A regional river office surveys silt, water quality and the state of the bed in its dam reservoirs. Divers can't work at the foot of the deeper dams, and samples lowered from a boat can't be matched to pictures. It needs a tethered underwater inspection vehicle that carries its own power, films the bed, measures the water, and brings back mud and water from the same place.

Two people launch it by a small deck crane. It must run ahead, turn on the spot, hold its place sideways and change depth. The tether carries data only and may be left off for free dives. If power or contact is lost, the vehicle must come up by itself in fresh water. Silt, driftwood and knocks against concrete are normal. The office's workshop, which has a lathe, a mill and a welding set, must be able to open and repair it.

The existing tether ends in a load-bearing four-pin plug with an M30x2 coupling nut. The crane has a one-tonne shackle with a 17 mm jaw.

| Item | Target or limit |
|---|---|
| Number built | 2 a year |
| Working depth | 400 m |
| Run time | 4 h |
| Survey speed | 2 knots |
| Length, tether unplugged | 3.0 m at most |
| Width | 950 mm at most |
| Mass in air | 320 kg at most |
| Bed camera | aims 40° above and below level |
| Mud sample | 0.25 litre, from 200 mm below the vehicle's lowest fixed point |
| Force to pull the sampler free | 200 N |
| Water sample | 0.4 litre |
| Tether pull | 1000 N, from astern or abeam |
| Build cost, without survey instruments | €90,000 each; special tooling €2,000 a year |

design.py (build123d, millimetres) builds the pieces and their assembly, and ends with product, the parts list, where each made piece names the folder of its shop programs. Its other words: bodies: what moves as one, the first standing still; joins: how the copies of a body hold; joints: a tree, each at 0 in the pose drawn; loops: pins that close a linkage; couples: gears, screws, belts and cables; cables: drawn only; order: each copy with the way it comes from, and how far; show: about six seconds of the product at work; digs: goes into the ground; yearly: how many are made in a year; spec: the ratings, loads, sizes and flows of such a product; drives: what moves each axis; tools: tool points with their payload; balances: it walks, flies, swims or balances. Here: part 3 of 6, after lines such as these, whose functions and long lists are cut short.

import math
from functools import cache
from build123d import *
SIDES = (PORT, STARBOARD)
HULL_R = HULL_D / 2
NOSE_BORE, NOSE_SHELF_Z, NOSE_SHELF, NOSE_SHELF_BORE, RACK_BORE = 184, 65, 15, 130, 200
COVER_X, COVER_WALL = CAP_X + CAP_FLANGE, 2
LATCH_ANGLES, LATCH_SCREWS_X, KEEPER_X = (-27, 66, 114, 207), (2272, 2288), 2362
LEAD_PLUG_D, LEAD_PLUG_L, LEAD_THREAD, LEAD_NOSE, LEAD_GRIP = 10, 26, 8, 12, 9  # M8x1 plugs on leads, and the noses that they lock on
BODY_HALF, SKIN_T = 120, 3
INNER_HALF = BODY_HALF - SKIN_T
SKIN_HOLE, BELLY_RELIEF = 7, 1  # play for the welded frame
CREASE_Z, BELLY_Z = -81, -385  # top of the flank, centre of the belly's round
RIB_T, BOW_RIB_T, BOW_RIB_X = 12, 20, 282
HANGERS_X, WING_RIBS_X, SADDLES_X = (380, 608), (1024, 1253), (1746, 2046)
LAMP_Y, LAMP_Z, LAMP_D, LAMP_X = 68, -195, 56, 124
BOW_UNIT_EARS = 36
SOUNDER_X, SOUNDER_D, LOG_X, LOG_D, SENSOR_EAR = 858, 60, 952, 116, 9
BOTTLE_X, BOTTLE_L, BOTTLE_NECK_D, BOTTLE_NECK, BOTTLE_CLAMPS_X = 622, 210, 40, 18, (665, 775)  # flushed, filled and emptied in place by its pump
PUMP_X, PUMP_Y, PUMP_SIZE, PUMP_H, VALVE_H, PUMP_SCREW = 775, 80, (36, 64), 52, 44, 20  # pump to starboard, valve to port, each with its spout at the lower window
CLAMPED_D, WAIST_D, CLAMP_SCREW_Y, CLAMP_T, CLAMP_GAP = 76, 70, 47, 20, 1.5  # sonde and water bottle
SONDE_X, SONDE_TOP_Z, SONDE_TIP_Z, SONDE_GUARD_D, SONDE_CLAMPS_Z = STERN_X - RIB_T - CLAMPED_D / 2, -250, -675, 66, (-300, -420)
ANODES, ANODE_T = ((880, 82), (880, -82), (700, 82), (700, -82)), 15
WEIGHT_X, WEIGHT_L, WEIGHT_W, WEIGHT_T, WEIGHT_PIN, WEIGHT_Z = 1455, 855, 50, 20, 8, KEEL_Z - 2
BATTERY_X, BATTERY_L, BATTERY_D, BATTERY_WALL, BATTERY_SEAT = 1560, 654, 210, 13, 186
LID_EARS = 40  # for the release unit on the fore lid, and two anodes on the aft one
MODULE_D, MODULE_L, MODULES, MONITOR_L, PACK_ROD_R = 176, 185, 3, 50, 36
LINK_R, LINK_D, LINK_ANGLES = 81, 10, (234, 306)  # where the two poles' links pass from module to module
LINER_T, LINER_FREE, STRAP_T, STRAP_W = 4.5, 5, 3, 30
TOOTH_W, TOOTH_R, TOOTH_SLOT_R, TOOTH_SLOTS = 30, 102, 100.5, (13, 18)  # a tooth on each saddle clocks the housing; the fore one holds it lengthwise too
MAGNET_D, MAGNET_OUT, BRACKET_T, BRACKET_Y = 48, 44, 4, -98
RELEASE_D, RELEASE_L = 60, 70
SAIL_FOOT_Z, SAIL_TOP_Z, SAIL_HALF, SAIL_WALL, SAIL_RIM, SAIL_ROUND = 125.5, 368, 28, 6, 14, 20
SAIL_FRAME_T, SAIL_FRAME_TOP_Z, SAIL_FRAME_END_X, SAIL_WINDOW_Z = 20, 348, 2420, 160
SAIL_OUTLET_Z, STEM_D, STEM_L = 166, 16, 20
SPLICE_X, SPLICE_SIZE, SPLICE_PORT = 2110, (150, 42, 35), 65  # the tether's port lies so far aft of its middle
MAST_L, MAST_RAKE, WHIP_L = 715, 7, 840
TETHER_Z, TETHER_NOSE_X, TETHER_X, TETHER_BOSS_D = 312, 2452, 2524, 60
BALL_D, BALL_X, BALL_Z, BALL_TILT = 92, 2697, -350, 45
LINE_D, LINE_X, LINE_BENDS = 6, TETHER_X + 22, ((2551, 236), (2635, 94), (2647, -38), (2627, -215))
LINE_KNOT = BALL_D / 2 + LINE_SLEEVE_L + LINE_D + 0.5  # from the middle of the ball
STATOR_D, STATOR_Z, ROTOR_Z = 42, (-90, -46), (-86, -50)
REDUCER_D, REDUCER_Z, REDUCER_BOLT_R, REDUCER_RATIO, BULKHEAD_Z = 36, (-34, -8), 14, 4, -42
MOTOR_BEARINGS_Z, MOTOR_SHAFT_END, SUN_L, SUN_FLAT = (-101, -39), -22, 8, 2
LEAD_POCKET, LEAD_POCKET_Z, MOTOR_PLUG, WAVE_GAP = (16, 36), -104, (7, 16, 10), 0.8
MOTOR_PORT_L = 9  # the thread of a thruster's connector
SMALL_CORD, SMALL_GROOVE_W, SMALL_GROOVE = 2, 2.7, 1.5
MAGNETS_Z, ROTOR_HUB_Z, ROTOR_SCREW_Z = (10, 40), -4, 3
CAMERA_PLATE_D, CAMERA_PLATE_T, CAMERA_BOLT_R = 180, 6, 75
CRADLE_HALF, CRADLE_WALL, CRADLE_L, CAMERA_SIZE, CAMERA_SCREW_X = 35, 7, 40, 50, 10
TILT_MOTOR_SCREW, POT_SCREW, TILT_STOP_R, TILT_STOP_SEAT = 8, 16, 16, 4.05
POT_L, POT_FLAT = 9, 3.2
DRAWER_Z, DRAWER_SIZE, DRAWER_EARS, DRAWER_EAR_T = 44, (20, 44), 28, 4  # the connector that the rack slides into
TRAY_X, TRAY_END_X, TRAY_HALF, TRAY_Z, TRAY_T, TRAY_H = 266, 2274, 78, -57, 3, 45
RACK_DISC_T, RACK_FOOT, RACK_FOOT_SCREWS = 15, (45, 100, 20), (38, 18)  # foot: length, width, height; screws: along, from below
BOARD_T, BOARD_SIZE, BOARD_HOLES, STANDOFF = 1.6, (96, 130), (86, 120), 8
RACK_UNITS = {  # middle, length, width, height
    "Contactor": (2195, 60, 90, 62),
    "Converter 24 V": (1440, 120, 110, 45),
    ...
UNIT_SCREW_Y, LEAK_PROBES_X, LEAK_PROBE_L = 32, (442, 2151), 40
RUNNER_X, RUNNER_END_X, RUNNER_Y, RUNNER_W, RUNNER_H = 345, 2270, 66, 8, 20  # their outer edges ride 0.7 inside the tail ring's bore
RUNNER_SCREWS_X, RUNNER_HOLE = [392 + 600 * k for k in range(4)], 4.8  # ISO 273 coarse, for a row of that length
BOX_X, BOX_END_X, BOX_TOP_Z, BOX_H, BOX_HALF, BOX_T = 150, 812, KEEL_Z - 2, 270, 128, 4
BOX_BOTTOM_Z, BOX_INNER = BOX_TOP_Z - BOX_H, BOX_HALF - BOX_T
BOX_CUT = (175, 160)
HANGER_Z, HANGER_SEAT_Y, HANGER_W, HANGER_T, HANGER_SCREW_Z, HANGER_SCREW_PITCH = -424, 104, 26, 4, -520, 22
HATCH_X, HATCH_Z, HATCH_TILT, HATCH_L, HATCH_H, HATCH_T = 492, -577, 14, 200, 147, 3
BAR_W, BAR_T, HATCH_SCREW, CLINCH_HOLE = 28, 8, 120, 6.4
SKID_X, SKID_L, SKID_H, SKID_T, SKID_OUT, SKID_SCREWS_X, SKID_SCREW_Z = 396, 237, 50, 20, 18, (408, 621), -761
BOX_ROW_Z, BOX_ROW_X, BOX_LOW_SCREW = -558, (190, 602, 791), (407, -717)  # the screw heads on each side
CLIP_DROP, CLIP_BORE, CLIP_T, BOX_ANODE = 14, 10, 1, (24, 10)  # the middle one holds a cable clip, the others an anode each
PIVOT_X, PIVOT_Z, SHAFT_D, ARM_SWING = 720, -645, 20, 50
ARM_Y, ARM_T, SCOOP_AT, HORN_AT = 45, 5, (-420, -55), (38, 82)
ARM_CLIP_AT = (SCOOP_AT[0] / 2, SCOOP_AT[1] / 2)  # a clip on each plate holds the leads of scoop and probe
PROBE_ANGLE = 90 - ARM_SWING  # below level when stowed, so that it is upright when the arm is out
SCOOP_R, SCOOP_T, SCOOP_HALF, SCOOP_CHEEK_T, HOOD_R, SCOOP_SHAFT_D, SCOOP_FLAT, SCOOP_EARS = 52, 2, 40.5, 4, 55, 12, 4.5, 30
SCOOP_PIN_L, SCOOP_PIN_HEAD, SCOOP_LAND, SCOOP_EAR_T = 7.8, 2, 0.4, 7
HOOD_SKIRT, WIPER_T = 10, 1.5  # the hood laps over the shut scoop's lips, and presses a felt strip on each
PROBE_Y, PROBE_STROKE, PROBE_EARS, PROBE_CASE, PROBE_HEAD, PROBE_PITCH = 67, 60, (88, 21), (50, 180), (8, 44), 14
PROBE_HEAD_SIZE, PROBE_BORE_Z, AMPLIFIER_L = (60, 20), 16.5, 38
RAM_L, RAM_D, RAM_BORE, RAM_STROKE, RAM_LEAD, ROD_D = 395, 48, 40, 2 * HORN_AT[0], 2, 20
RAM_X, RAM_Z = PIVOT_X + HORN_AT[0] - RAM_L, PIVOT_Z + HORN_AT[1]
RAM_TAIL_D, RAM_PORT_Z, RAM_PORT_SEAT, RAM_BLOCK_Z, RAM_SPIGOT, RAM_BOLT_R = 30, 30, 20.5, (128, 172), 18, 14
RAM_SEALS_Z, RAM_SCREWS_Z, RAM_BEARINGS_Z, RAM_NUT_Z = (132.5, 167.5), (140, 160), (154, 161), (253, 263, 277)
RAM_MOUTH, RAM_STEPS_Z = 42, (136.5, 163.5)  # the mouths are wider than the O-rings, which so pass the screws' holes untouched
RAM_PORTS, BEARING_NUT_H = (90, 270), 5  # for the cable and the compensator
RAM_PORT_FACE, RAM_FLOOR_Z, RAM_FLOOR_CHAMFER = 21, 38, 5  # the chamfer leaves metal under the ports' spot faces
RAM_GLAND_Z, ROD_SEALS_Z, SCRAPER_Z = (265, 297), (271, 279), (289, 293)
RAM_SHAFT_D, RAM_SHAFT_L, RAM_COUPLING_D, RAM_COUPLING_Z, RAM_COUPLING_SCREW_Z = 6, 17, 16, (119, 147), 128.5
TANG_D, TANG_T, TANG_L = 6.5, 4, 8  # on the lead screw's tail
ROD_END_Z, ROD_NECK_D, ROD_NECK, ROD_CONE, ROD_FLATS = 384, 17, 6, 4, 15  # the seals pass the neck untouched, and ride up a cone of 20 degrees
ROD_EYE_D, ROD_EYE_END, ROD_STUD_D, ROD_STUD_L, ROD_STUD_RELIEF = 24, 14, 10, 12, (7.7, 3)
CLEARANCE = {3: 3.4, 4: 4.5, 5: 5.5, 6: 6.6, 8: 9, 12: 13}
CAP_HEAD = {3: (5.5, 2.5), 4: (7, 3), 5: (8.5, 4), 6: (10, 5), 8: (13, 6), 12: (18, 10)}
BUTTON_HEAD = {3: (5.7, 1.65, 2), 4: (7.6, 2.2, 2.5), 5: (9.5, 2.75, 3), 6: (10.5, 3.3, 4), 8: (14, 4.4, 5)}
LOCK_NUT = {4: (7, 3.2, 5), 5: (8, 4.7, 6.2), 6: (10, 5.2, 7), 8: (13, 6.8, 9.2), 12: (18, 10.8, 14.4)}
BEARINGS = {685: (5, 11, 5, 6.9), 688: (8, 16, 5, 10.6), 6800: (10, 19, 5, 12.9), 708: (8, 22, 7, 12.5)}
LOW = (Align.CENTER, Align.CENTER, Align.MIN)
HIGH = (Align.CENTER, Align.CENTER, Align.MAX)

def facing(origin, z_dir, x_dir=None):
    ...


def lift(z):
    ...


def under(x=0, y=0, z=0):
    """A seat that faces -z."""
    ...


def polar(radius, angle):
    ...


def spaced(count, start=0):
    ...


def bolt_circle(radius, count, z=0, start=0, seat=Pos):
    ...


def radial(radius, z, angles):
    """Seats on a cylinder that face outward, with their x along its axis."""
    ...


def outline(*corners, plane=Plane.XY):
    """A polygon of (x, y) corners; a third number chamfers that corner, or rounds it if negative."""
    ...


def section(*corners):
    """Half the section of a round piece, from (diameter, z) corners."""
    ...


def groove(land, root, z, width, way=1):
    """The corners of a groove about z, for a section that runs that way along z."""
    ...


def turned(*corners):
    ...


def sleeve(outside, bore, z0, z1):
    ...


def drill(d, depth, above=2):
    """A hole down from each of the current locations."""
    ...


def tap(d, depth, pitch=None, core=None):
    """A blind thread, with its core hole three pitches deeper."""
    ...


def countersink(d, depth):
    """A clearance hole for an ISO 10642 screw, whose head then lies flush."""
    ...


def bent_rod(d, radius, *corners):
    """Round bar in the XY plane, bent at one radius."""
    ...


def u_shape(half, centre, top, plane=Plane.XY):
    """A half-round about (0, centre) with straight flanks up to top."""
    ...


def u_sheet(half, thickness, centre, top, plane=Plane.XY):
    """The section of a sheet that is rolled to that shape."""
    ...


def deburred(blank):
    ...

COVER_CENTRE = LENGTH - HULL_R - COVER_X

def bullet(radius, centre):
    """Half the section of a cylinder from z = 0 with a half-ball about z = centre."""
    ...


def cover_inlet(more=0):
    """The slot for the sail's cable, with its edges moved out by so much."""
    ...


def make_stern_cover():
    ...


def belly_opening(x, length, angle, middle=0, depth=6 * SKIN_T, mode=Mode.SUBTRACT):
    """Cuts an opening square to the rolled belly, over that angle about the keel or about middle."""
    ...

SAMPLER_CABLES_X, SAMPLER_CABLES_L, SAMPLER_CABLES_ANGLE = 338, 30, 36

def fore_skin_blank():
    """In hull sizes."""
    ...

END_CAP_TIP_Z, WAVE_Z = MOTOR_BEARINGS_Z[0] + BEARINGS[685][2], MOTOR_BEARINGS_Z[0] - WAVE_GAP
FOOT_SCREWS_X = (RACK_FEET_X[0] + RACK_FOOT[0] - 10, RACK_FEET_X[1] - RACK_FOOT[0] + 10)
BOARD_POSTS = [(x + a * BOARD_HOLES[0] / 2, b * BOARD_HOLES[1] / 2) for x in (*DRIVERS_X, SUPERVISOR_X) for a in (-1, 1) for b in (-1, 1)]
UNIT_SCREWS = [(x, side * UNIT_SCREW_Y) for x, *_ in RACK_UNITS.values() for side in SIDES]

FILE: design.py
@cache
def make_rack_tray():
    """From the middle of its front edge, on the upper face of its floor."""
    t, half, top = TRAY_T, TRAY_HALF, TRAY_H - TRAY_T
    with BuildPart() as part:
        extrude(outline((-half, top), (-half, -t, -2 * t), (half, -t, -2 * t), (half, top), (half - t, top), (half - t, 0, -t), (t - half, 0, -t), (t - half, top), plane=Plane.YZ), TRAY_END_X - TRAY_X - 1, dir=(1, 0, 0))
        with Locations(*[(x - TRAY_X - 1, y) for x, y in BOARD_POSTS]):
            drill(4.2, t)
        with Locations(*[(x - TRAY_X - 1, y) for x, y in UNIT_SCREWS], *[(x - TRAY_X - 1, side * RACK_FOOT_SCREWS[1]) for x in FOOT_SCREWS_X for side in SIDES]):
            drill(CLEARANCE[5], t)
        with Locations(*[(x - TRAY_X - 1, side * RUNNER_Y) for x in RUNNER_SCREWS_X for side in SIDES]):
            drill(RUNNER_HOLE, t)
        with Locations(*[(x - TRAY_X - 1, 0) for x in LEAK_PROBES_X]):
            drill(CLEARANCE[4], t)
    return part.part


@cache
def make_rack_runner():
    """From the front of its top; both ends are ramps. The rack slides on two of them, which keep all else off the seal's bore."""
    length = RUNNER_END_X - RUNNER_X
    with BuildPart() as part:
        extrude(outline((0, 0), (length, 0), (length - RUNNER_H, -RUNNER_H), (RUNNER_H, -RUNNER_H), plane=Plane.XZ), RUNNER_W / 2, both=True)
        with Locations(*[(x - RUNNER_X, 0) for x in RUNNER_SCREWS_X]):
            tap(4, 11)
    return part.part


@cache
def make_rack_foot():
    """From the face that seats on the end cap or on the disc."""
    length, width, height = RACK_FOOT
    with BuildPart() as part:
        Box(width, height, length, align=LOW)
        with Locations(*[(side * RACK_FOOT_SCREWS[0], 0, length) for side in SIDES]):
            drill(CLEARANCE[6], length)
        with Locations(*[facing((side * RACK_FOOT_SCREWS[1], -height / 2, length - 10), (0, -1, 0)) for side in SIDES]):
            tap(5, 11)
    return part.part


@cache
def make_rack_disc():
    """Centres the rack's front end in the nose ring; no lead crosses its seat."""
    with BuildPart() as part:
        revolve(section((60, 0, 1), (RACK_BORE - 0.6, 0, 5), (RACK_BORE - 0.6, RACK_DISC_T, 1), (60, RACK_DISC_T, 1)), Axis.Z)
        with Locations(*[(side * RACK_FOOT_SCREWS[0], TRAY_Z + RACK_FOOT[2] / 2, RACK_DISC_T) for side in SIDES]):
            drill(6, RACK_DISC_T)
        with Locations(*[under(side * DRAWER_EARS, DRAWER_Z) for side in SIDES]):
            tap(3, 8)
    return part.part


def board():
    with BuildPart() as part:
        with BuildSketch():
            RectangleRounded(*BOARD_SIZE, 2)
            with GridLocations(*BOARD_HOLES, 2, 2):
                Circle(1.6, mode=Mode.SUBTRACT)
        extrude(amount=BOARD_T)
    return part.part


@cache
def make_driver_board():
    return board()


@cache
def make_supervisor_board():
    return board()


# ---------------------------------------------------------------- sampler box

BOX_CENTRE_X = BOX_X + BOX_HALF
TIE_AT = ((PIVOT_X, PIVOT_Z), (RAM_X, RAM_Z))


def hatch_point(along, below):
    """A place on the tilted hatch, from the middle of its bar."""
    a, b = polar(along, -HATCH_TILT), polar(below, -90 - HATCH_TILT)
    return HATCH_X + a[0] + b[0], HATCH_Z + a[1] + b[1]


def box_seats(x, z):
    """On the outside of each wall, in hull sizes."""
    lean = math.degrees(math.asin(max(BOX_CENTRE_X - x, 0) / BOX_HALF))
    return [facing((x, side * polar(BOX_HALF, lean)[0], z), (*polar(1, side * (90 + lean)), 0), (0, 0, -1)) for side in SIDES]


CLIP_SEATS = box_seats(BOX_ROW_X[1], BOX_ROW_Z)
BOX_ANODE_SEATS = [seat for place in ((BOX_ROW_X[0], BOX_ROW_Z), (BOX_ROW_X[2], BOX_ROW_Z), BOX_LOW_SCREW) for seat in box_seats(*place)]


@cache
def sampler_box_blank():
    """One sheet, rolled round the nose and open below. In hull sizes."""
    with BuildPart() as part:
        plan = Plane((BOX_CENTRE_X, 0, BOX_BOTTOM_Z), x_dir=(0, -1, 0), z_dir=(0, 0, 1))
        extrude(u_sheet(BOX_HALF, BOX_T, 0, BOX_END_X - BOX_CENTRE_X, plan), BOX_H, dir=(0, 0, 1))
        with BuildSketch(Plane.XZ):
            add(outline((BOX_END_X - BOX_CUT[0], BOX_BOTTOM_Z), (BOX_END_X, BOX_BOTTOM_Z), (BOX_END_X, BOX_BOTTOM_Z + BOX_CUT[1])))
            with Locations(hatch_point(0, HATCH_SCREW / 2)):
                RectangleRounded(HATCH_L - 30, HATCH_SCREW - 26, 10, rotation=-HATCH_TILT)
            with Locations(*TIE_AT):
                Circle(CLEARANCE[8] / 2)
            with Locations(*[(x, SKID_SCREW_Z) for x in SKID_SCREWS_X], *[(x + way * HANGER_SCREW_PITCH / 2, HANGER_SCREW_Z) for x in HANGERS_X for way in (-1, 1)]):
                Circle(CLEARANCE[6] / 2)
            with Locations(hatch_point(0, 0), hatch_point(0, HATCH_SCREW)):
                Circle(CLINCH_HOLE / 2)
        extrude(amount=BOX_HALF, both=True, mode=Mode.SUBTRACT)
    return part.part


@cache
def make_sampler_box():
    with BuildPart() as part:
        add(deburred(sampler_box_blank()))
        with Locations(*CLIP_SEATS, *BOX_ANODE_SEATS):
            drill(CLEARANCE[5], BOX_T + 1)
    return part.part


@cache
def make_box_end():
    with BuildPart() as part:
        with BuildSketch():
            Rectangle(2 * BOX_INNER - 0.4, BOX_H - BOX_CUT[1], align=(Align.CENTER, Align.MAX))
            with Locations((0, (BOX_CUT[1] - BOX_H) / 2)):
                with GridLocations(70, 0, 3, 1):
                    Circle(20, mode=Mode.SUBTRACT)
        extrude(amount=BOX_T)
    return part.part


@cache
def make_hatch():
    with BuildPart() as part:
        with BuildSketch():
            with Locations((0, BAR_W / 2)):
                RectangleRounded(HATCH_L, HATCH_H, 4, align=(Align.CENTER, Align.MAX))
            with Locations((0, 0), (0, -HATCH_SCREW)):
                Circle(CLEARANCE[5] / 2, mode=Mode.SUBTRACT)
        extrude(amount=HATCH_T)
    return part.part


@cache
def make_hatch_bar():
    with BuildPart() as part:
        Box(HATCH_L, BAR_W, BAR_T, align=LOW)
        with Locations(lift(BAR_T)):
            drill(CLEARANCE[5], BAR_T)
    return part.part


@cache
def make_skid():
    """From the middle of the face that lies on the box."""
    with BuildPart() as part:
        Box(SKID_L, SKID_H, SKID_T, align=HIGH)
        with Locations(*[(x - SKID_X - SKID_L / 2, SKID_SCREW_Z - BOX_BOTTOM_Z + SKID_OUT - SKID_H / 2) for x in SKID_SCREWS_X]):
            drill(6, SKID_T)
    return part.part


@cache
def make_hanger():
    """From its upper screw."""
    foot = HANGER_SCREW_Z - HANGER_Z
    with BuildPart() as part:
        with BuildSketch():
            Circle(HANGER_W / 2)
            add(outline(*[(way * x, y) for way in (1, -1) for x, y in ((HANGER_W / 2, 0), (HANGER_W / 2, foot + 44), (21, foot + 30), (21, foot - 11))[::way]]))
            with Locations((0, 0), *[(way * HANGER_SCREW_PITCH / 2, foot) for way in (-1, 1)]):
                Circle(SKIN_HOLE / 2, mode=Mode.SUBTRACT)
        extrude(amount=HANGER_T)
    return part.part


@cache
def make_hanger_spacer():
    length = BODY_HALF - HANGER_SEAT_Y
    with BuildPart() as part:
        revolve(section((CLEARANCE[6], 0), (RIB_T, 0, 0.5), (RIB_T, length, 0.5), (CLEARANCE[6], length)), Axis.Z)
    return part.part


# ---------------------------------------------------------------- mud arm, about its pivot: x aft, y up, z to port


def by_scoop(back, across=0):
    """A place on the arm, back along the probe's line from the scoop's axis."""
    a, b = polar(back, PROBE_ANGLE), polar(across, PROBE_ANGLE + 90)
    return SCOOP_AT[0] + a[0] + b[0], SCOOP_AT[1] + a[1] + b[1]


PROBE_SEATS = [by_scoop(PROBE_EARS[0], way * PROBE_EARS[1]) for way in (-1, 1)]
SCOOP_DRIVE_SEATS = [by_scoop(0, way * SCOOP_EARS) for way in (-1, 1)]
PIVOT_BUSH_D, SCOOP_BUSH_D, HORN_PIN_D, HORN_BUSH_D, HORN_BUSH_L = 25, 16, 14, 16, 12


def limb(start, start_r, end, end_r):
    """Two circles and their outer tangents."""
    along = math.degrees(math.atan2(end[1] - start[1], end[0] - start[0]))
    flare = math.degrees(math.acos((start_r - end_r) / math.dist(start, end)))
    touch = [Vector(centre) + polar(radius, along + way * flare) for centre, radius, way in ((start, start_r, -1), (end, end_r, -1), (end, end_r, 1), (start, start_r, 1))]
    with BuildSketch() as sketch:
        with BuildLine():
            Line(touch[0], touch[1])
            ThreePointArc(touch[1], Vector(end) + polar(end_r, along), touch[2])
            Line(touch[2], touch[3])
            ThreePointArc(touch[3], Vector(start) - polar(start_r, along), touch[0])
        make_face()
    return sketch.sketch


@cache
def arm_plate_blank():
    """It ends just past the hood's skirts, so that the scoop cuts into the bed ahead of it."""
    with BuildPart() as part:
        with BuildSketch():
            add(limb(SCOOP_AT, HOOD_R + 6, by_scoop(PROBE_EARS[0]), 31))
            with Locations(by_scoop(-HOOD_SKIRT - 2 - HOOD_R)):
                Rectangle(2 * HOOD_R, 3 * HOOD_R, rotation=PROBE_ANGLE, mode=Mode.SUBTRACT)
            add(limb((0, 0), 27, SCOOP_AT, 21))
            add(limb((0, 0), 27, HORN_AT, 15))
        extrude(amount=ARM_T)
        for places, d in (([(0, 0)], PIVOT_BUSH_D), ([SCOOP_AT], SCOOP_BUSH_D), ([HORN_AT], HORN_PIN_D), ([*PROBE_SEATS, *SCOOP_DRIVE_SEATS, ARM_CLIP_AT], 5)):
            with Locations(*[(*place, ARM_T) for place in places]):
                drill(d, ARM_T)
    return part.part


@cache
def make_arm_plate():
    return deburred(arm_plate_blank())


@cache
def make_arm_tube():
    with BuildPart() as part:
        add(sleeve(20, 16, -ARM_Y, ARM_Y))
    return part.part


@cache
def make_scoop_hood():
    with BuildPart() as part:
        extrude(u_sheet(HOOD_R, SCOOP_T, 0, HOOD_SKIRT), ARM_Y, both=True)
    return part.part


@cache
def make_scoop_shell():
    with BuildPart() as part:
        extrude(u_sheet(SCOOP_R, SCOOP_T, 0, 0), SCOOP_HALF, both=True)
        edge = SCOOP_R - SCOOP_LAND  # the lip that cuts the mud is bevelled inside
        extrude(outline((edge, 0), (edge - 2 * SCOOP_T, 0), (edge - 2 * SCOOP_T, -2 * SCOOP_T)), SCOOP_HALF, both=True, mode=Mode.SUBTRACT)
    return part.part


def scoop_cheek_face():
    with BuildSketch() as sketch:
        add(u_shape(SCOOP_R, 0, 0))
        Circle(SCOOP_SHAFT_D + 1)
    return sketch.sketch


@cache
def make_scoop_drive_cheek():
    with BuildPart() as part:
        extrude(scoop_cheek_face(), SCOOP_CHEEK_T, dir=(0, 0, 1))
        with BuildSketch():
            Circle(SCOOP_SHAFT_D / 2 + 0.1)
            split(bisect_by=Plane.XZ.offset(-SCOOP_FLAT - 0.1))
        extrude(amount=SCOOP_CHEEK_T, mode=Mode.SUBTRACT)
    return part.part


@cache
def make_scoop_idle_cheek():
    with BuildPart() as part:
        extrude(scoop_cheek_face(), SCOOP_CHEEK_T, dir=(0, 0, 1))
        Hole(CLEARANCE[6] / 2)
    return part.part


@cache
def make_scoop_pin():
    """From the idle cheek, against which its screw clamps it; its head keeps the bush in."""
    neck = SCOOP_PIN_L - SCOOP_PIN_HEAD
    with BuildPart() as part:
        revolve(section((CLEARANCE[6], 0), (SCOOP_SHAFT_D, 0, 0.5), (SCOOP_SHAFT_D, neck), (18, neck), (18, SCOOP_PIN_L, 0.5), (CLEARANCE[6], SCOOP_PIN_L)), Axis.Z)
    return part.part


@cache
def make_scoop_bush():
    """From the arm plate's inner face. Pressed in flush outside, it stands proud inside, where the scoop's cheek runs on it."""
    bore, seat, proud = SCOOP_SHAFT_D + 0.25, SCOOP_BUSH_D + 0.08, 0.3
    with BuildPart() as part:
        revolve(section((bore, -proud), (seat, -proud, 0.3), (seat, ARM_T), (bore, ARM_T, 0.3)), Axis.Z)
    return part.part


@cache
def make_pivot_bush():
    """From the arm plate's outer face; captive between that and the wall, it also keeps the arm in the middle of the box."""
    bore, seat, end = SHAFT_D, PIVOT_BUSH_D + 0.08, BOX_INNER - ARM_Y - ARM_T - 0.3
    with BuildPart() as part:
        revolve(section((bore, -ARM_T - 3, 0.5), (seat, -ARM_T - 3, 0.6), (seat, 0), (32, 0, 0.5), (32, end, 0.5), (bore, end, 0.5)), Axis.Z)
    return part.part


@cache
def make_cross_shaft():
    d = SHAFT_D - 0.2  # the bushes close a little when pressed in and wet
    with BuildPart() as part:
        revolve(section((0, -BOX_INNER), (d, -BOX_INNER, 0.8), (d, BOX_INNER, 0.8), (0, BOX_INNER)), Axis.Z)
        with Locations(lift(BOX_INNER), under(z=-BOX_INNER)):
            tap(8, 18)
    return part.part


@cache
def make_ram_sleeve():
    with BuildPart() as part:
        add(sleeve(26, 21, 0, BOX_INNER - RAM_TAIL_D / 2 - 1))
    return part.part


@cache
def make_horn_sleeve():
    with BuildPart() as part:
        add(sleeve(20, 15, 0, ARM_Y - ROD_EYE_D / 2 - 1))
    return part.part


@cache
def make_horn_pin():
    """From under its head."""
    d, length = HORN_PIN_D - 0.06, 2 * (ARM_Y + ARM_T) + 0.3
    with BuildPart() as part:
        revolve(section((0, -length), (d, -length, 0.5), (d, 0), (19, 0), (19, 4, 0.8), (0, 4)), Axis.Z)
        with Locations(under(z=-length)):
            tap(6, 12)
    return part.part


@cache
def make_probe_head():
    """From its top, where the actuator's rod is screwed in. The amplifier is potted in the cross bore; O-rings seal the electrodes and the connector."""
    height, end = PROBE_HEAD[1] - PROBE_HEAD[0], PROBE_HEAD_SIZE[0] / 2
    with BuildPart() as part:
        with BuildSketch():
            RectangleRounded(*PROBE_HEAD_SIZE, 1)
        extrude(amount=-height)
        tap(6, 9.5, core=12)
        with Locations(*[under(k * PROBE_PITCH, 0, -height) for k in (-1, 0, 1)]):
            tap(8, 9.5, 0.75, core=PROBE_BORE_Z - 2)
        with Locations(facing((end, 0, PROBE_BORE_Z - height), (1, 0, 0))):
            tap(10, 10.5, 1, core=end + AMPLIFIER_L / 2 + 2)  # bulkhead connector, M10x1
    return part.part


# ---------------------------------------------------------------- ram: z runs from its tail's eye to the rod's
# It is filled with oil through the compensator's port, so that depth puts no load on the rod or its seals.

RAM_COLLAR_Z = (RAM_BLOCK_Z[0] + RAM_SPIGOT, RAM_BLOCK_Z[1] - RAM_SPIGOT)

RAM_SEATS = [radial(RAM_D / 2 - 0.25, z, spaced(3, 30)) for z in RAM_SCREWS_Z]
RAM_MOTOR_Z, RAM_NOTCH_R, RAM_NOTCH_D = (48, 116), 16.5, 8
RAM_BEARING_Z, RAM_SHOULDER_Z = RAM_BEARINGS_Z[0], RAM_BEARINGS_Z[1] + BEARINGS[708][2]


def ram_can_blank():
    return turned((0, -18), (RAM_TAIL_D, -18, 2), (RAM_TAIL_D, 16), (RAM_D, 16, 2), (RAM_D, RAM_COLLAR_Z[0], 0.4), (RAM_MOUTH, RAM_COLLAR_Z[0], 0.8),
                  (RAM_MOUTH, RAM_STEPS_Z[0] - 0.2), (RAM_BORE, RAM_STEPS_Z[0] - 2.2), (RAM_BORE, RAM_FLOOR_Z, RAM_FLOOR_CHAMFER), (14, RAM_FLOOR_Z), (14, RAM_PORT_Z - 7), (0, RAM_PORT_Z - 7))


@cache
def make_ram_can():
    with BuildPart() as part:
        add(ram_can_blank())
        with Locations(*radial(RAM_TAIL_D / 2, 0, [0])):
            drill(SHAFT_D, RAM_TAIL_D + 2)
        with Locations(*radial(RAM_PORT_SEAT, RAM_PORT_Z, RAM_PORTS)):
            drill(RAM_PORT_FACE, 0, above=4)
            tap(10, 10, 1, core=RAM_PORT_SEAT - 3)  # bulkhead connector and compensator, M10x1
        with Locations(*RAM_SEATS[0]):
            countersink(3, 5)
    return part.part


@cache
def make_ram_block():
    (rear, front), seat = RAM_BLOCK_Z, BEARINGS[708][1]
    land, pilot, root = RAM_BORE - 0.06, RAM_MOUTH - 0.06, RAM_BORE - 2 * SMALL_GROOVE
    with BuildPart() as part:
        revolve(section((seat, rear, 0.5), (land, rear, 0.8), *groove(land, root, RAM_SEALS_Z[0], SMALL_GROOVE_W), (land, RAM_STEPS_Z[0]), (pilot, RAM_STEPS_Z[0], 0.4),
                        (pilot, RAM_COLLAR_Z[0]), (RAM_D, RAM_COLLAR_Z[0], 0.4), (RAM_D, RAM_COLLAR_Z[1], 0.4), (pilot, RAM_COLLAR_Z[1]),
                        (pilot, RAM_STEPS_Z[1], 0.4), (land, RAM_STEPS_Z[1]), *groove(land, root, RAM_SEALS_Z[1], SMALL_GROOVE_W), (land, front, 0.8),
                        (18, front, 0.4), (18, RAM_SHOULDER_Z), (seat, RAM_SHOULDER_Z)), Axis.Z)
        with Locations(*bolt_circle(RAM_BOLT_R, 2, front), (0, RAM_BOLT_R, front)):
            drill(CLEARANCE[3], front - rear)
        with Locations(*bolt_circle(RAM_BOLT_R, 2, rear, seat=under), under(0, RAM_BOLT_R, rear)):
            drill(4, (front - rear) / 2)
        with Locations(*[place for z in RAM_SCREWS_Z for place in radial(pilot / 2, z, spaced(3, 30))]):
            tap(3, 6)
    return part.part


@cache
def make_ram_spacer():
    """Holds the pair of bearings against their shoulder and carries the gearmotor; the switches' lead passes its notch."""
    rear, seat = RAM_MOTOR_Z[1], RAM_BLOCK_Z[0]
    with BuildPart() as part:
        revolve(section((18, rear, 0.3), (36, rear, 0.5), (36, seat, 0.5), (21.9, seat), (21.9, RAM_BEARING_Z, 0.4), (18, RAM_BEARING_Z, 0.3)), Axis.Z)
        with Locations(*bolt_circle(RAM_BOLT_R, 2, rear, seat=under)):
            drill(CLEARANCE[3], seat - rear)
        with Locations(under(0, RAM_NOTCH_R, rear)):
            drill(RAM_NOTCH_D, seat - rear)
    return part.part


@cache
def make_ram_tube():
    inner, end = RAM_GLAND_Z
    seals = [corner for z in ROD_SEALS_Z[::-1] for corner in groove(ROD_D, ROD_D + 2 * SMALL_GROOVE, z, SMALL_GROOVE_W, -1)]
    with BuildPart() as part:
        revolve(section((RAM_BORE, RAM_STEPS_Z[1] + 2.2), (RAM_MOUTH, RAM_STEPS_Z[1] + 0.2), (RAM_MOUTH, RAM_COLLAR_Z[1], 0.8), (RAM_D, RAM_COLLAR_Z[1], 0.4), (RAM_D, end, 5), (ROD_D, end, 0.5),
                        *groove(ROD_D, ROD_D + 5, sum(SCRAPER_Z) / 2, SCRAPER_Z[1] - SCRAPER_Z[0], -1), *seals, (ROD_D, inner), (RAM_BORE, inner)), Axis.Z)
        with Locations(*RAM_SEATS[1]):
            countersink(3, 5)
    return part.part


def ram_coupling_blank():
    (rear, front), floor = RAM_COUPLING_Z, RAM_MOTOR_Z[1] + RAM_SHAFT_L + 2
    return turned((RAM_SHAFT_D, rear), (RAM_COUPLING_D, rear, 0.5), (RAM_COUPLING_D, front, 1), (0, front), (0, floor), (RAM_SHAFT_D - 0.2, floor), (RAM_SHAFT_D - 0.2, floor - 1), (RAM_SHAFT_D, floor - 1))


@cache
def make_ram_coupling():
    """Its set screw is tightened on the flat of the motor's shaft on the bench; its slot then slides over the lead screw's tang, and needs no tool."""
    with BuildPart() as part:
        add(ram_coupling_blank())
        with Locations(lift(RAM_COUPLING_Z[1])):
            Box(RAM_COUPLING_D + 2, TANG_T + 0.1, TANG_L, align=HIGH, mode=Mode.SUBTRACT)
        with Locations(*radial(RAM_COUPLING_D / 2, RAM_COUPLING_SCREW_Z, [90])):
            drill(4, RAM_COUPLING_D / 2)
    return part.part


def ram_rod_blank():
    d, foot, neck = ROD_D - 0.08, RAM_NUT_Z[1], ROD_END_Z - ROD_NECK
    return turned((16, foot), (d, foot, 0.4), (d, neck - ROD_CONE), (ROD_NECK_D, neck), (ROD_NECK_D, ROD_END_Z, 0.5), (0, ROD_END_Z),
                  (0, foot + 98), (11, foot + 98), (11, foot + 20), (15, foot + 20), (15, foot + 16), (16, foot + 16))


@cache
def make_ram_rod():
    """Nothing breaks its sealing diameter: the spanner's flats lie on the neck, and the eye is screwed on after the gland."""
    with BuildPart() as part:
        add(ram_rod_blank())
        with Locations(lift(ROD_END_Z)):
            tap(ROD_STUD_D, ROD_STUD_L + 3)
        with Locations(*radial(ROD_FLATS / 2, ROD_END_Z, spaced(2))):
            Box(2 * ROD_NECK - 1, ROD_D, ROD_D, align=LOW, mode=Mode.SUBTRACT)
    return part.part


def rod_eye_blank():
    (root, width), tip, end = ROD_STUD_RELIEF, ROD_END_Z - ROD_STUD_L, RAM_L + ROD_EYE_END
    return turned((0, tip), (ROD_STUD_D, tip, 1), (ROD_STUD_D, ROD_END_Z - width), (root, ROD_END_Z - width), (root, ROD_END_Z), (ROD_EYE_D, ROD_END_Z, 1), (ROD_EYE_D, end, 2), (0, end))


@cache
def make_rod_eye():
    with BuildPart() as part:
        add(rod_eye_blank())
        with Locations(*radial(ROD_EYE_D / 2, RAM_L, [0])):
            drill(HORN_BUSH_D, ROD_EYE_D + 2)
    return part.part


# ---------------------------------------------------------------- standard parts


def keyed(body, key, top, depth):
    with BuildPart() as part:
        add(body)
        with BuildSketch(Plane.XY.offset(top)):
            RegularPolygon(key / 2, 6, major_radius=False)
        extrude(amount=-depth, mode=Mode.SUBTRACT)
    return part.part


def shank(d, length):
    return (0, -length), (d, -length, min(0.12 * d, 0.6))


@cache
def cap_screw(d, length):
    head, key = CAP_HEAD[d]
    return keyed(turned(*shank(d, length), (d, 0), (head, 0), (head, d, 0.1 * d), (0, d)), key, d, 0.55 * d)


@cache
def button_screw(d, length):
    head, height, key = BUTTON_HEAD[d]
    return keyed(turned(*shank(d, length), (d, 0), (head, 0), (head, 0.15 * height), (0.8 * head, 0.6 * height), (0.5 * head, height), (0, height)), key, height, 0.6 * height)


@cache
def flat_screw(d, length):
    return keyed(turned(*shank(d, length), (d, -0.62 * d), (2.24 * d, 0), (0, 0)), BUTTON_HEAD[d][2], 0, 0.44 * d)


@cache
def set_screw(d, length):
    return keyed(turned(*shank(d, length), (d, 0), (0, 0)), d / 2, 0, 0.4 * length)


@cache
def threaded_rod(d, length):
    return turned(*shank(d, length), (d, 0), (0, 0))


@cache
def lock_nut(d):
    flats, height, top = LOCK_NUT[d]
    with BuildPart() as part:
        with BuildSketch():
            RegularPolygon(flats / 2, 6, major_radius=False)
        extrude(amount=height)
        add(turned((0, height), (0.94 * flats, height), (0.8 * flats, top), (0, top)))
        Hole(d / 2)
    return part.part


def thin_nut(d):
    with BuildPart() as part:
        hexagon(LOCK_NUT[d][0], d / 2)
        Hole(d / 2)
    return part.part


@cache
def clinch_nut():
    return turned((5, -0.9), (CLINCH_HOLE, -0.9), (CLINCH_HOLE, 0), (8.7, 0), (8.7, 2), (5, 2))


def dowel(d, length):
    return turned((0, 0), (d, 0, 0.1 * d), (d, length, 0.1 * d), (0, length))


@cache
def o_ring(bore, cord):
    with BuildPart() as part:
        Torus((bore + cord) / 2, cord / 2)
    return part.part


def inner_ring(number):
    bore, _, width, shoulder = BEARINGS[number]
    return turned((bore, 0, 0.2), (shoulder, 0), (shoulder, width), (bore, width, 0.2))


def outer_ring(number):
    _, outside, width, shoulder = BEARINGS[number]
    return turned((shoulder + 0.4, 0.3), (outside - 1.6, 0.3), (outside - 1.6, 0), (outside, 0, 0.2), (outside, width, 0.2), (outside - 1.6, width), (outside - 1.6, width - 0.3), (shoulder + 0.4, width - 0.3))


# ---------------------------------------------------------------- bought units


def hexagon(flats, height):
    with BuildSketch() as sketch:
        RegularPolygon(flats / 2, 6, major_radius=False)
    extrude(sketch.sketch, height)


@cache
def connector(thread, length, stem=None):
    """A wet-mate bulkhead connector with its keyed plug."""
    body = thread + 5
    with BuildPart() as part:
        hexagon(thread + 6, 6)
        add(turned(*shank(thread, stem or 0.8 * thread + 1), (thread, 6), (body - 3, 6), (body - 3, 10), (body + 1, 10, 1), (body + 1, 0.6 * length, 1), (body - 3, 0.6 * length), (10, length), (0, length)))
    return part.part


ELBOW_Z, ELBOW_OUT = 12, 22


@cache
def elbow_connector(thread):
    """The lead leaves along +x, to which the elbow is swivelled after it is screwed home."""
    with BuildPart() as part:
        add(turned(*shank(thread, MOTOR_PORT_L), (thread, 0), (20, 0), (20, 19, -4), (0, 19)))
        with Locations((0, 0, ELBOW_Z)):
            Cylinder(5.5, ELBOW_OUT, rotation=(0, 90, 0), align=LOW)
    return part.part


@cache
def screw_in_unit(d, height):
    """A sensor, valve or switch on an M12x1.5 port."""
    with BuildPart() as part:
        hexagon(17, 4)
        add(turned(*shank(12, 12), (12, 4), (d, 4), (d, height, 1.5), (0, height)))
    return part.part


@cache
def lead_plug():
    """From its mouth. It is keyed, and only its locking sleeve turns."""
    return turned((LEAD_THREAD, 0), (LEAD_PLUG_D, 0, 0.3), (LEAD_PLUG_D, LEAD_PLUG_L - 6), (7, LEAD_PLUG_L), (0, LEAD_PLUG_L), (0, LEAD_GRIP), (LEAD_THREAD, LEAD_GRIP))


def stop_socket():
    """From the camera plate's face."""
    collar = LEAD_NOSE - LEAD_GRIP - 1
    with BuildPart() as part:
        hexagon(11, collar)
        add(turned(*shank(LEAD_THREAD, CAMERA_PLATE_T), (LEAD_THREAD, LEAD_NOSE, 0.5), (0, LEAD_NOSE)))
    return part.part


@cache
def stator():
    with BuildPart() as part:
        foot, top = STATOR_Z
        add(turned((22, foot + 4), (25, foot + 4), (25, foot, -1.5), (38, foot, -1.5), (38, foot + 4), (STATOR_D - 0.05, foot + 4), (STATOR_D - 0.05, top, 0.5), (25, top), (25, top - 4), (22, top - 4)))
    return part.part


def wave_washer():
    """Split, so that it clings in the cap's bore while the cap goes on."""
    return sleeve(BEARINGS[685][1], 9.4, WAVE_Z, MOTOR_BEARINGS_Z[0] + 0.3)


@cache
def motor_plug():
    with BuildPart() as part:
        Box(*MOTOR_PLUG, align=LOW)
    return part.part


@cache
def reducer_case():
    foot, top = REDUCER_Z
    with BuildPart() as part:
        add(turned((8.6, foot), (REDUCER_D - 0.06, foot, 0.5), (REDUCER_D - 0.06, top, 0.5), (22, top), (22, foot + 3), (8.6, foot + 3)))
        with Locations(*bolt_circle(REDUCER_BOLT_R, 2, foot, seat=under)):
            drill(3, 8)
    return part.part


@cache
def reducer_carrier():
    """With its three planets and its output shaft, which has a flat for the set screw."""
    with BuildPart() as part:
        add(turned((0, MOTOR_SHAFT_END + 1), (21.9, MOTOR_SHAFT_END + 1), (21.9, REDUCER_Z[1]), (10, REDUCER_Z[1]), (10, ROTOR_HUB_Z), (7.98, ROTOR_HUB_Z), (7.98, 24, 0.5), (0, 24)))
        with Locations(*bolt_circle(7.2, 3, MOTOR_SHAFT_END + 1)):
            Cylinder(3.4, 9, align=HIGH)
        with Locations((3.5, 0, ROTOR_HUB_Z + 2)):
            Box(2, 8, 30, align=(Align.MIN, Align.CENTER, Align.MIN), mode=Mode.SUBTRACT)
    return part.part


def eared(body, pitch, z, thickness, hole=5, width=16):
    """That body with a foot whose two holes lie at -pitch and pitch on y."""
    with BuildPart() as part:
        add(body)
        with BuildSketch(Plane.XY.offset(z)):
            SlotCenterToCenter(2 * pitch, width, rotation=90)
            with Locations((0, pitch), (0, -pitch)):
                Circle(CLEARANCE[hole] / 2, mode=Mode.SUBTRACT)
        extrude(amount=thickness)
    return part.part


@cache
def lamp():
    length = BOW_RIB_X - LAMP_X
    return eared(turned((0, 0), (26, 0), (26, length - 92), (LAMP_D - 6, length - 80), (LAMP_D - 6, length - 46), (LAMP_D, length - 46), (LAMP_D, length, 3),
                        (LAMP_D - 12, length), (LAMP_D - 12, length - 3), (0, length - 3)), BOW_UNIT_EARS, 0, 6)


@cache
def bow_sensor(d, length):
    return eared(turned((0, 0), (d, 0), (d, length, 2), (d - 14, length), (d - 14, length - 2), (0, length - 2)), BOW_UNIT_EARS, 0, 6)


@cache
def keel_sensor(d, length):
    return eared(turned((0, -30), (16, -30, 2), (16, 0), (d, 0), (d, length, 6), (0, length)), d / 2 + SENSOR_EAR, 0, 6)


@cache
def boxed_unit(length, width, height, screw, pitch):
    """A cased unit on z = 0, with two tapped holes in its base."""
    with BuildPart() as part:
        Box(length, width, height, align=LOW)
        fillet(part.edges().filter_by(Axis.Z), 4)
        with Locations(under(0, pitch), under(0, -pitch)):
            drill(screw, 14)
    return part.part


def rack_unit(name):
    return boxed_unit(*RACK_UNITS[name][1:], 5, UNIT_SCREW_Y)


def leak_probe():
    return turned((0, 0), (30, 0), (30, 6), (12, 6), (12, LEAK_PROBE_L), (0, LEAK_PROBE_L))


@cache
def battery_module():
    """Thirteen cells between two plates."""
    with BuildPart() as part:
        for z in (0, MODULE_L - 5):
            add(turned((0, z), (MODULE_D, z), (MODULE_D, z + 5), (0, z + 5)))
        with Locations(*bolt_circle(66, 10), *bolt_circle(23.5, 3, 0, 30)):
            Cylinder(19.5, MODULE_L, align=LOW)
        with Locations(*bolt_circle(PACK_ROD_R, 3, MODULE_L, 90)):
            drill(CLEARANCE[6], MODULE_L)
        with Locations(*[(*polar(LINK_R, angle), MODULE_L) for angle in LINK_ANGLES]):
            drill(LINK_D, MODULE_L)
    return part.part


@cache
def cell_monitor():
    with BuildPart() as part:
        Cylinder(48, MONITOR_L, align=LOW)
        with Locations(*bolt_circle(PACK_ROD_R, 3, MONITOR_L, 90)):
            drill(CLEARANCE[6], MONITOR_L)
    return part.part


@cache
def saddle_liner():
    """Its ends leave the saddle's tooth free."""
    with BuildPart() as part:
        add(sleeve(BATTERY_D + 2 * LINER_FREE, BATTERY_D, -STRAP_W / 2, STRAP_W / 2))
        Box(2 * TOOTH_W + 2, BATTERY_D, STRAP_W, align=(Align.CENTER, Align.MIN, Align.CENTER), mode=Mode.SUBTRACT)
    return part.part


def release_magnet():
    """From its back; a pin in its face locates the weight."""
    height = BELLY_Z + BRACKET_Y - WEIGHT_Z
    return turned((6, 0), (MAGNET_D, 0, 1), (MAGNET_D, height, 0.8), (WEIGHT_PIN, height), (WEIGHT_PIN, height + 6, 1.5), (0, height + 6), (0, 12), (6, 12))


def release_unit():
    return eared(turned((0, 0), (RELEASE_D, 0), (RELEASE_D, RELEASE_L, 3), (0, RELEASE_L)), LID_EARS, 0, 6)


def waists(*places):
    return [corner for z in places for corner in groove(CLAMPED_D, WAIST_D, z, CLAMP_T + 0.4)]


def water_bottle():
    """A hose leads in low at its fore neck, and one out high at the aft."""
    neck, shoulder = BOTTLE_NECK_D, BOTTLE_L - BOTTLE_NECK
    return turned((0, 0), (neck, 0, 3), (neck, BOTTLE_NECK), (CLAMPED_D, BOTTLE_NECK, 3), *waists(*[x - BOTTLE_X for x in BOTTLE_CLAMPS_X]), (CLAMPED_D, shoulder, 3), (neck, shoulder), (neck, BOTTLE_L, 3), (0, BOTTLE_L))


def spouted_unit(height):
    """The bottle's pump or valve; its spout points along +x and ends just inside the skin."""
    with BuildPart() as part:
        add(boxed_unit(*PUMP_SIZE, height, 5, PUMP_SCREW))
        with Locations(facing((0, 0, height - 8), (1, 0, 0))):
            add(sleeve(8, 5, 0, INNER_HALF - PUMP_Y - 3))
    return part.part


SONDE_BODY = 240


@cache
def sonde():
    """Points down from its connector; its seven electrodes stand in the guard."""
    with BuildPart() as part:
        add(turned((0, -34), (16, -34, 2), (16, 0), (CLAMPED_D, 0, 4), *waists(*[SONDE_TOP_Z - z for z in SONDE_CLAMPS_Z]),
                   (CLAMPED_D, SONDE_BODY - 20, 2), (SONDE_GUARD_D - 4, SONDE_BODY - 20), (SONDE_GUARD_D - 4, SONDE_BODY), (0, SONDE_BODY)))
        with Locations(*bolt_circle(19, 6, SONDE_BODY), lift(SONDE_BODY)):
            Cylinder(6, 140, align=LOW)
    return part.part


@cache
def sonde_guard():
    length = SONDE_TOP_Z - SONDE_TIP_Z
    with BuildPart() as part:
        add(turned((SONDE_GUARD_D - 4, SONDE_BODY - 20), (SONDE_GUARD_D, SONDE_BODY - 20), (SONDE_GUARD_D, length, 2), (0, length), (0, length - 22), (SONDE_GUARD_D - 4, length - 22)))
        with Locations(*[seat for k in range(4) for seat in radial(SONDE_GUARD_D / 2, length - 42 - 34 * k, spaced(4, 45 * k))]):
            drill(22, 6)
    return part.part


@cache
def antenna(*corners, wired=True):
    """From the sail frame's top: an M12 stem down through the frame, a 16 mm neck up through the sail, that head above it, and below the stem the nose for its plug."""
    neck = SAIL_TOP_Z + 0.5 - SAIL_FRAME_TOP_Z
    nose = (*shank(LEAD_THREAD, STEM_L + LEAD_NOSE), (LEAD_THREAD, -STEM_L)) if wired else [(0, -STEM_L)]
    return turned(*nose, (12, -STEM_L, 0.6), (12, 0), (STEM_D, 0), (STEM_D, neck), *[(d, neck + z, *edge) for d, z, *edge in corners])


@cache
def radio_mast():
    with BuildPart() as part:
        add(antenna((26, 0), (26, 46, 4), (0, 46)))
        with Locations(lift(SAIL_TOP_Z + 34 - SAIL_FRAME_TOP_Z) * Rot(0, MAST_RAKE, 0)):
            add(turned((0, 0), (14, 0), (14, 70), (9, 90), (9, MAST_L - 215), (20, MAST_L - 205), (20, MAST_L - 85), (9, MAST_L - 75), (9, MAST_L, 2), (0, MAST_L)))
    return part.part


def cable_splice():
    """From the middle of its top; the nose for the tether's plug stands toward +x."""
    with BuildPart() as part:
        Box(*SPLICE_SIZE, align=HIGH)
        with Locations((SPLICE_PORT, 0)):
            add(turned((0, 0), (LEAD_THREAD, 0), (LEAD_THREAD, LEAD_NOSE, 0.5), (0, LEAD_NOSE)))
    return part.part


PLUG_NUT, PLUG_L = 56, 282
RECEPTACLE_FLANGE, RECEPTACLE_D, RECEPTACLE_L = 8, 30, 28  # its nose is M30x2


def tether_receptacle():
    return turned(*shank(20, 15), (20, 0), (38, 0), (38, RECEPTACLE_FLANGE), (RECEPTACLE_D, RECEPTACLE_FLANGE), (RECEPTACLE_D, RECEPTACLE_L, 1), (0, RECEPTACLE_L))


def tether_plug():
    """It is keyed; its coupling nut takes the tether's pull."""
    floor = RECEPTACLE_L + 3
    return turned((RECEPTACLE_D, RECEPTACLE_FLANGE), (46, RECEPTACLE_FLANGE, 2), (46, 36, 3), (34, 36), (30, PLUG_NUT), (0, PLUG_NUT), (0, floor), (RECEPTACLE_D, floor))


def tether_boot():
    return turned((0, PLUG_NUT), (34, PLUG_NUT, 2), (34, 170), (22, 200), (17, PLUG_L), (0, PLUG_L))


@cache
def ball_float():
    with BuildPart() as part:
        Sphere(BALL_D / 2)
        Hole(3.2)
    return part.part


@cache
def float_line():
    """In hull sizes, x aft and y up: hitched round the tether plug, and knotted behind the ball."""
    hitch, ball, way = 23 + LINE_D / 2, Vector(BALL_X, BALL_Z), Vector(polar(1, -BALL_TILT))
    knot = ball + way * LINE_KNOT
    with BuildPart() as part:
        add(bent_rod(LINE_D, 30, (LINE_X, TETHER_Z - hitch - 1), *LINE_BENDS, *[(point.X, point.Y) for point in (ball - way * (LINE_KNOT + 8), knot)]))
        with Locations(Pos(LINE_X, TETHER_Z) * Rot(0, 90, 0)):
            Torus(hitch + 0.5, LINE_D / 2 + 0.5)
        with Locations(knot):
            Sphere(LINE_D + 1)
    return part.part


@cache
def latch():
    """An over-centre draw latch on the tail ring, from its first screw; its loop reaches the keeper."""
    reach = KEEPER_X - LATCH_SCREWS_X[0]
    with BuildPart() as part:
        extrude(outline((-7, 0), (56, 0.3), (60, 9), (34, 12, -10), (24, 3), (-7, 3), plane=Plane.XZ), 8, both=True)
        with BuildSketch(Plane.XY.offset(4)):
            with Locations(((reach + 9 + 44) / 2, 0)):
                RectangleRounded(reach + 9 - 44 + 6, 20, 4)
                Rectangle(reach + 9 - 44, 14, mode=Mode.SUBTRACT)
        extrude(amount=3)
        with Locations(*[(x - LATCH_SCREWS_X[0], 0, 3) for x in LATCH_SCREWS_X]):
            drill(CLEARANCE[4], 4)
    return part.part


@cache
def keeper():
    with BuildPart() as part:
        extrude(outline((-7, 0), (9, 0), (9, 7), (11, 7), (11, 9), (5, 9), (5, 2), (-7, 2), plane=Plane.XZ), 6, both=True)
        with Locations(lift(2)):
            drill(CLEARANCE[4], 2)
    return part.part


@cache
def anode():
    with BuildPart() as part:
        with BuildSketch():
            SlotOverall(70, 28)
            Circle(CLEARANCE[5] / 2, mode=Mode.SUBTRACT)
        extrude(amount=ANODE_T)
    return part.part


@cache
def box_anode():
    d, height = BOX_ANODE
    return turned((5, 0), (d, 0, 1), (d, height, 2), (5, height))


@cache
def cable_clip():
    """From its screw; the loop lies toward +x."""
    with BuildPart() as part:
        with Locations((-6, 0, 0)):
            Box(CLIP_DROP + 6, 12, CLIP_T, align=(Align.MIN, Align.CENTER, Align.MIN))
        with Locations(facing((CLIP_DROP, 0, CLIP_BORE / 2 + CLIP_T + 0.2), (0, 1, 0))):
            Cylinder(CLIP_BORE / 2 + CLIP_T, 12)
            Hole(CLIP_BORE / 2)
        with Locations(lift(CLIP_T)):
            drill(CLEARANCE[5], CLIP_T)
    return part.part


@cache
def grommet(hole, bore, sheet):
    return turned((bore, -sheet - 1.5), (hole, -sheet - 1.5), (hole + 2, -sheet), (hole, -sheet), (hole, 0), (hole + 5, 0), (hole + 5, 1.5), (bore, 1.5))


def edge_trim():
    """In hull sizes: a rubber channel round the opening for the sampler's cables."""
    with BuildPart() as part:
        belly_opening(SAMPLER_CABLES_X, SAMPLER_CABLES_L + 4, SAMPLER_CABLES_ANGLE + 2, depth=SKIN_T + 2, mode=Mode.ADD)
        belly_opening(SAMPLER_CABLES_X, SAMPLER_CABLES_L - 3, SAMPLER_CABLES_ANGLE - 1.5)
        add(fore_skin_blank(), mode=Mode.SUBTRACT)
    return part.part


def cover_grommet():
    """A rubber channel along the end of the cover's slot."""
    with BuildPart() as part:
        revolve(bullet(HULL_R + 1, COVER_CENTRE), Axis.Z)
        revolve(bullet(HULL_R - COVER_WALL - 1, COVER_CENTRE), Axis.Z, mode=Mode.SUBTRACT)
        split(bisect_by=Plane.XY.offset(COVER_CENTRE + 5))
        extrude(cover_inlet(3), 2 * HULL_R, dir=(0, 1, 0), mode=Mode.INTERSECT)
        extrude(cover_inlet(-1.5), 2 * HULL_R, dir=(0, 1, 0), mode=Mode.SUBTRACT)
        add(make_stern_cover(), mode=Mode.SUBTRACT)
    return part.part


def drawer_half(length, nose):
    """One half of the rack's connector, with a nose of that length, or a mouth if it is negative."""
    with BuildPart() as part:
        add(eared(Box(*DRAWER_SIZE, length, align=LOW, mode=Mode.PRIVATE), DRAWER_EARS, 0, DRAWER_EAR_T, 3, 8))
        with Locations(lift(length)):
            if nose > 0:
                Box(DRAWER_SIZE[0] - 5, DRAWER_SIZE[1] - 5, nose, align=LOW)
            else:
                Box(DRAWER_SIZE[0] - 4, DRAWER_SIZE[1] - 4, -nose, align=HIGH, mode=Mode.SUBTRACT)
    return part.part


@cache
def reducer_sun():
    with BuildPart() as part:
        add(sleeve(7.4, 0, MOTOR_SHAFT_END - SUN_L, MOTOR_SHAFT_END))
        with BuildSketch(Plane.XY.offset(MOTOR_SHAFT_END)):
            Circle(BEARINGS[685][0] / 2 + 0.02)
            split(bisect_by=Plane.XZ.offset(-SUN_FLAT - 0.02))
        extrude(amount=-SUN_L, mode=Mode.SUBTRACT)
    return part.part


@cache
def bed_camera():
    """Looks toward -x."""
    with BuildPart() as part:
        with Locations((-4, 0, 0)):
            Box(58, CAMERA_SIZE, CAMERA_SIZE - 4)
        fillet(part.edges().filter_by(Axis.Z), 3)
        with Locations(facing((-33, 0, 0), (-1, 0, 0))):
            add(turned((0, 0), (38, 0), (38, 18), (44, 18), (44, 34, 1), (36, 34), (36, 31), (0, 31)))
        with Locations(*[facing((way * CAMERA_SCREW_X, -CAMERA_SIZE / 2, 0), (0, -1, 0)) for way in (-1, 1)]):
            drill(4, 8)
    return part.part


@cache
def gearmotor(d, length, screw_r):
    """Behind z = 0, with two M3 holes on x."""
    with BuildPart() as part:
        add(turned((0, -length), (d - 2, -length, 1), (d - 2, -0.45 * length), (d, -0.45 * length), (d, 0, 0.4), (6.2, 0), (6.2, -8), (0, -8)))
        with Locations(*bolt_circle(screw_r, 2)):
            drill(3, 8)
    return part.part


@cache
def output_shaft(d, length):
    with BuildPart() as part:
        add(turned((0, -7.9), (6.1, -7.9), (6.1, 0), (d - 0.02, 0), (d - 0.02, length, 0.3), (0, length)))
        with Locations((0, d / 2 - 0.5, 8)):
            Box(d, 2, length, align=(Align.CENTER, Align.MIN, Align.MIN), mode=Mode.SUBTRACT)
    return part.part


@cache
def potentiometer():
    with BuildPart() as part:
        add(eared(sleeve(22, 0, 0, POT_L), POT_SCREW, 0, 2, 3, 7))
        Hole(6.05)
    return part.part


def potentiometer_rotor():
    with BuildPart() as part:
        add(sleeve(12, 0, 0.2, POT_L))
        with BuildSketch():
            Circle(4.02)
            split(bisect_by=Plane.XZ.offset(-POT_FLAT - 0.02))
        extrude(amount=POT_L, mode=Mode.SUBTRACT)
    return part.part


@cache
def lead_screw():
    """Its tail ends in a tang with bevelled edges, which the bearing nut passes."""
    foot, neck = RAM_SHOULDER_Z, RAM_BEARING_Z - BEARING_NUT_H - 1
    tip, half = neck - TANG_L, TANG_T / 2
    with BuildPart() as part:
        add(turned((0, tip), (TANG_D, tip), (TANG_D, neck), (8, neck, 0.5), (8, foot), (10, foot), (10, RAM_NUT_Z[2] + 3, 1), (0, RAM_NUT_Z[2] + 3)))
        for way in (-1, 1):
            flank = outline(*[(way * y, z) for y, z in ((half - 0.8, tip), (half, tip + 0.8), (half, neck), (TANG_D, neck), (TANG_D, tip))], plane=Plane.YZ)
            extrude(flank, TANG_D, both=True, mode=Mode.SUBTRACT)
    return part.part


def lead_nut():
    foot, flange, end = RAM_NUT_Z
    return turned((10.1, foot), (28, foot, 0.5), (28, flange, 0.5), (16, flange), (16, end, 0.6), (10.1, end))


def bearing_nut():
    foot = RAM_BEARING_Z - BEARING_NUT_H
    return turned((8, foot), (14, foot, 0.5), (14, RAM_BEARING_Z - 1), (12, RAM_BEARING_Z - 1), (12, RAM_BEARING_Z), (8, RAM_BEARING_Z))


def compensator():
    """A sprung diaphragm, which keeps the oil a little above the pressure of the water."""
    with BuildPart() as part:
        hexagon(16, 7)
        add(turned(*shank(10, 9), (10, 7), (36, 7, 3), (36, 72, 3), (0, 72)))
    return part.part
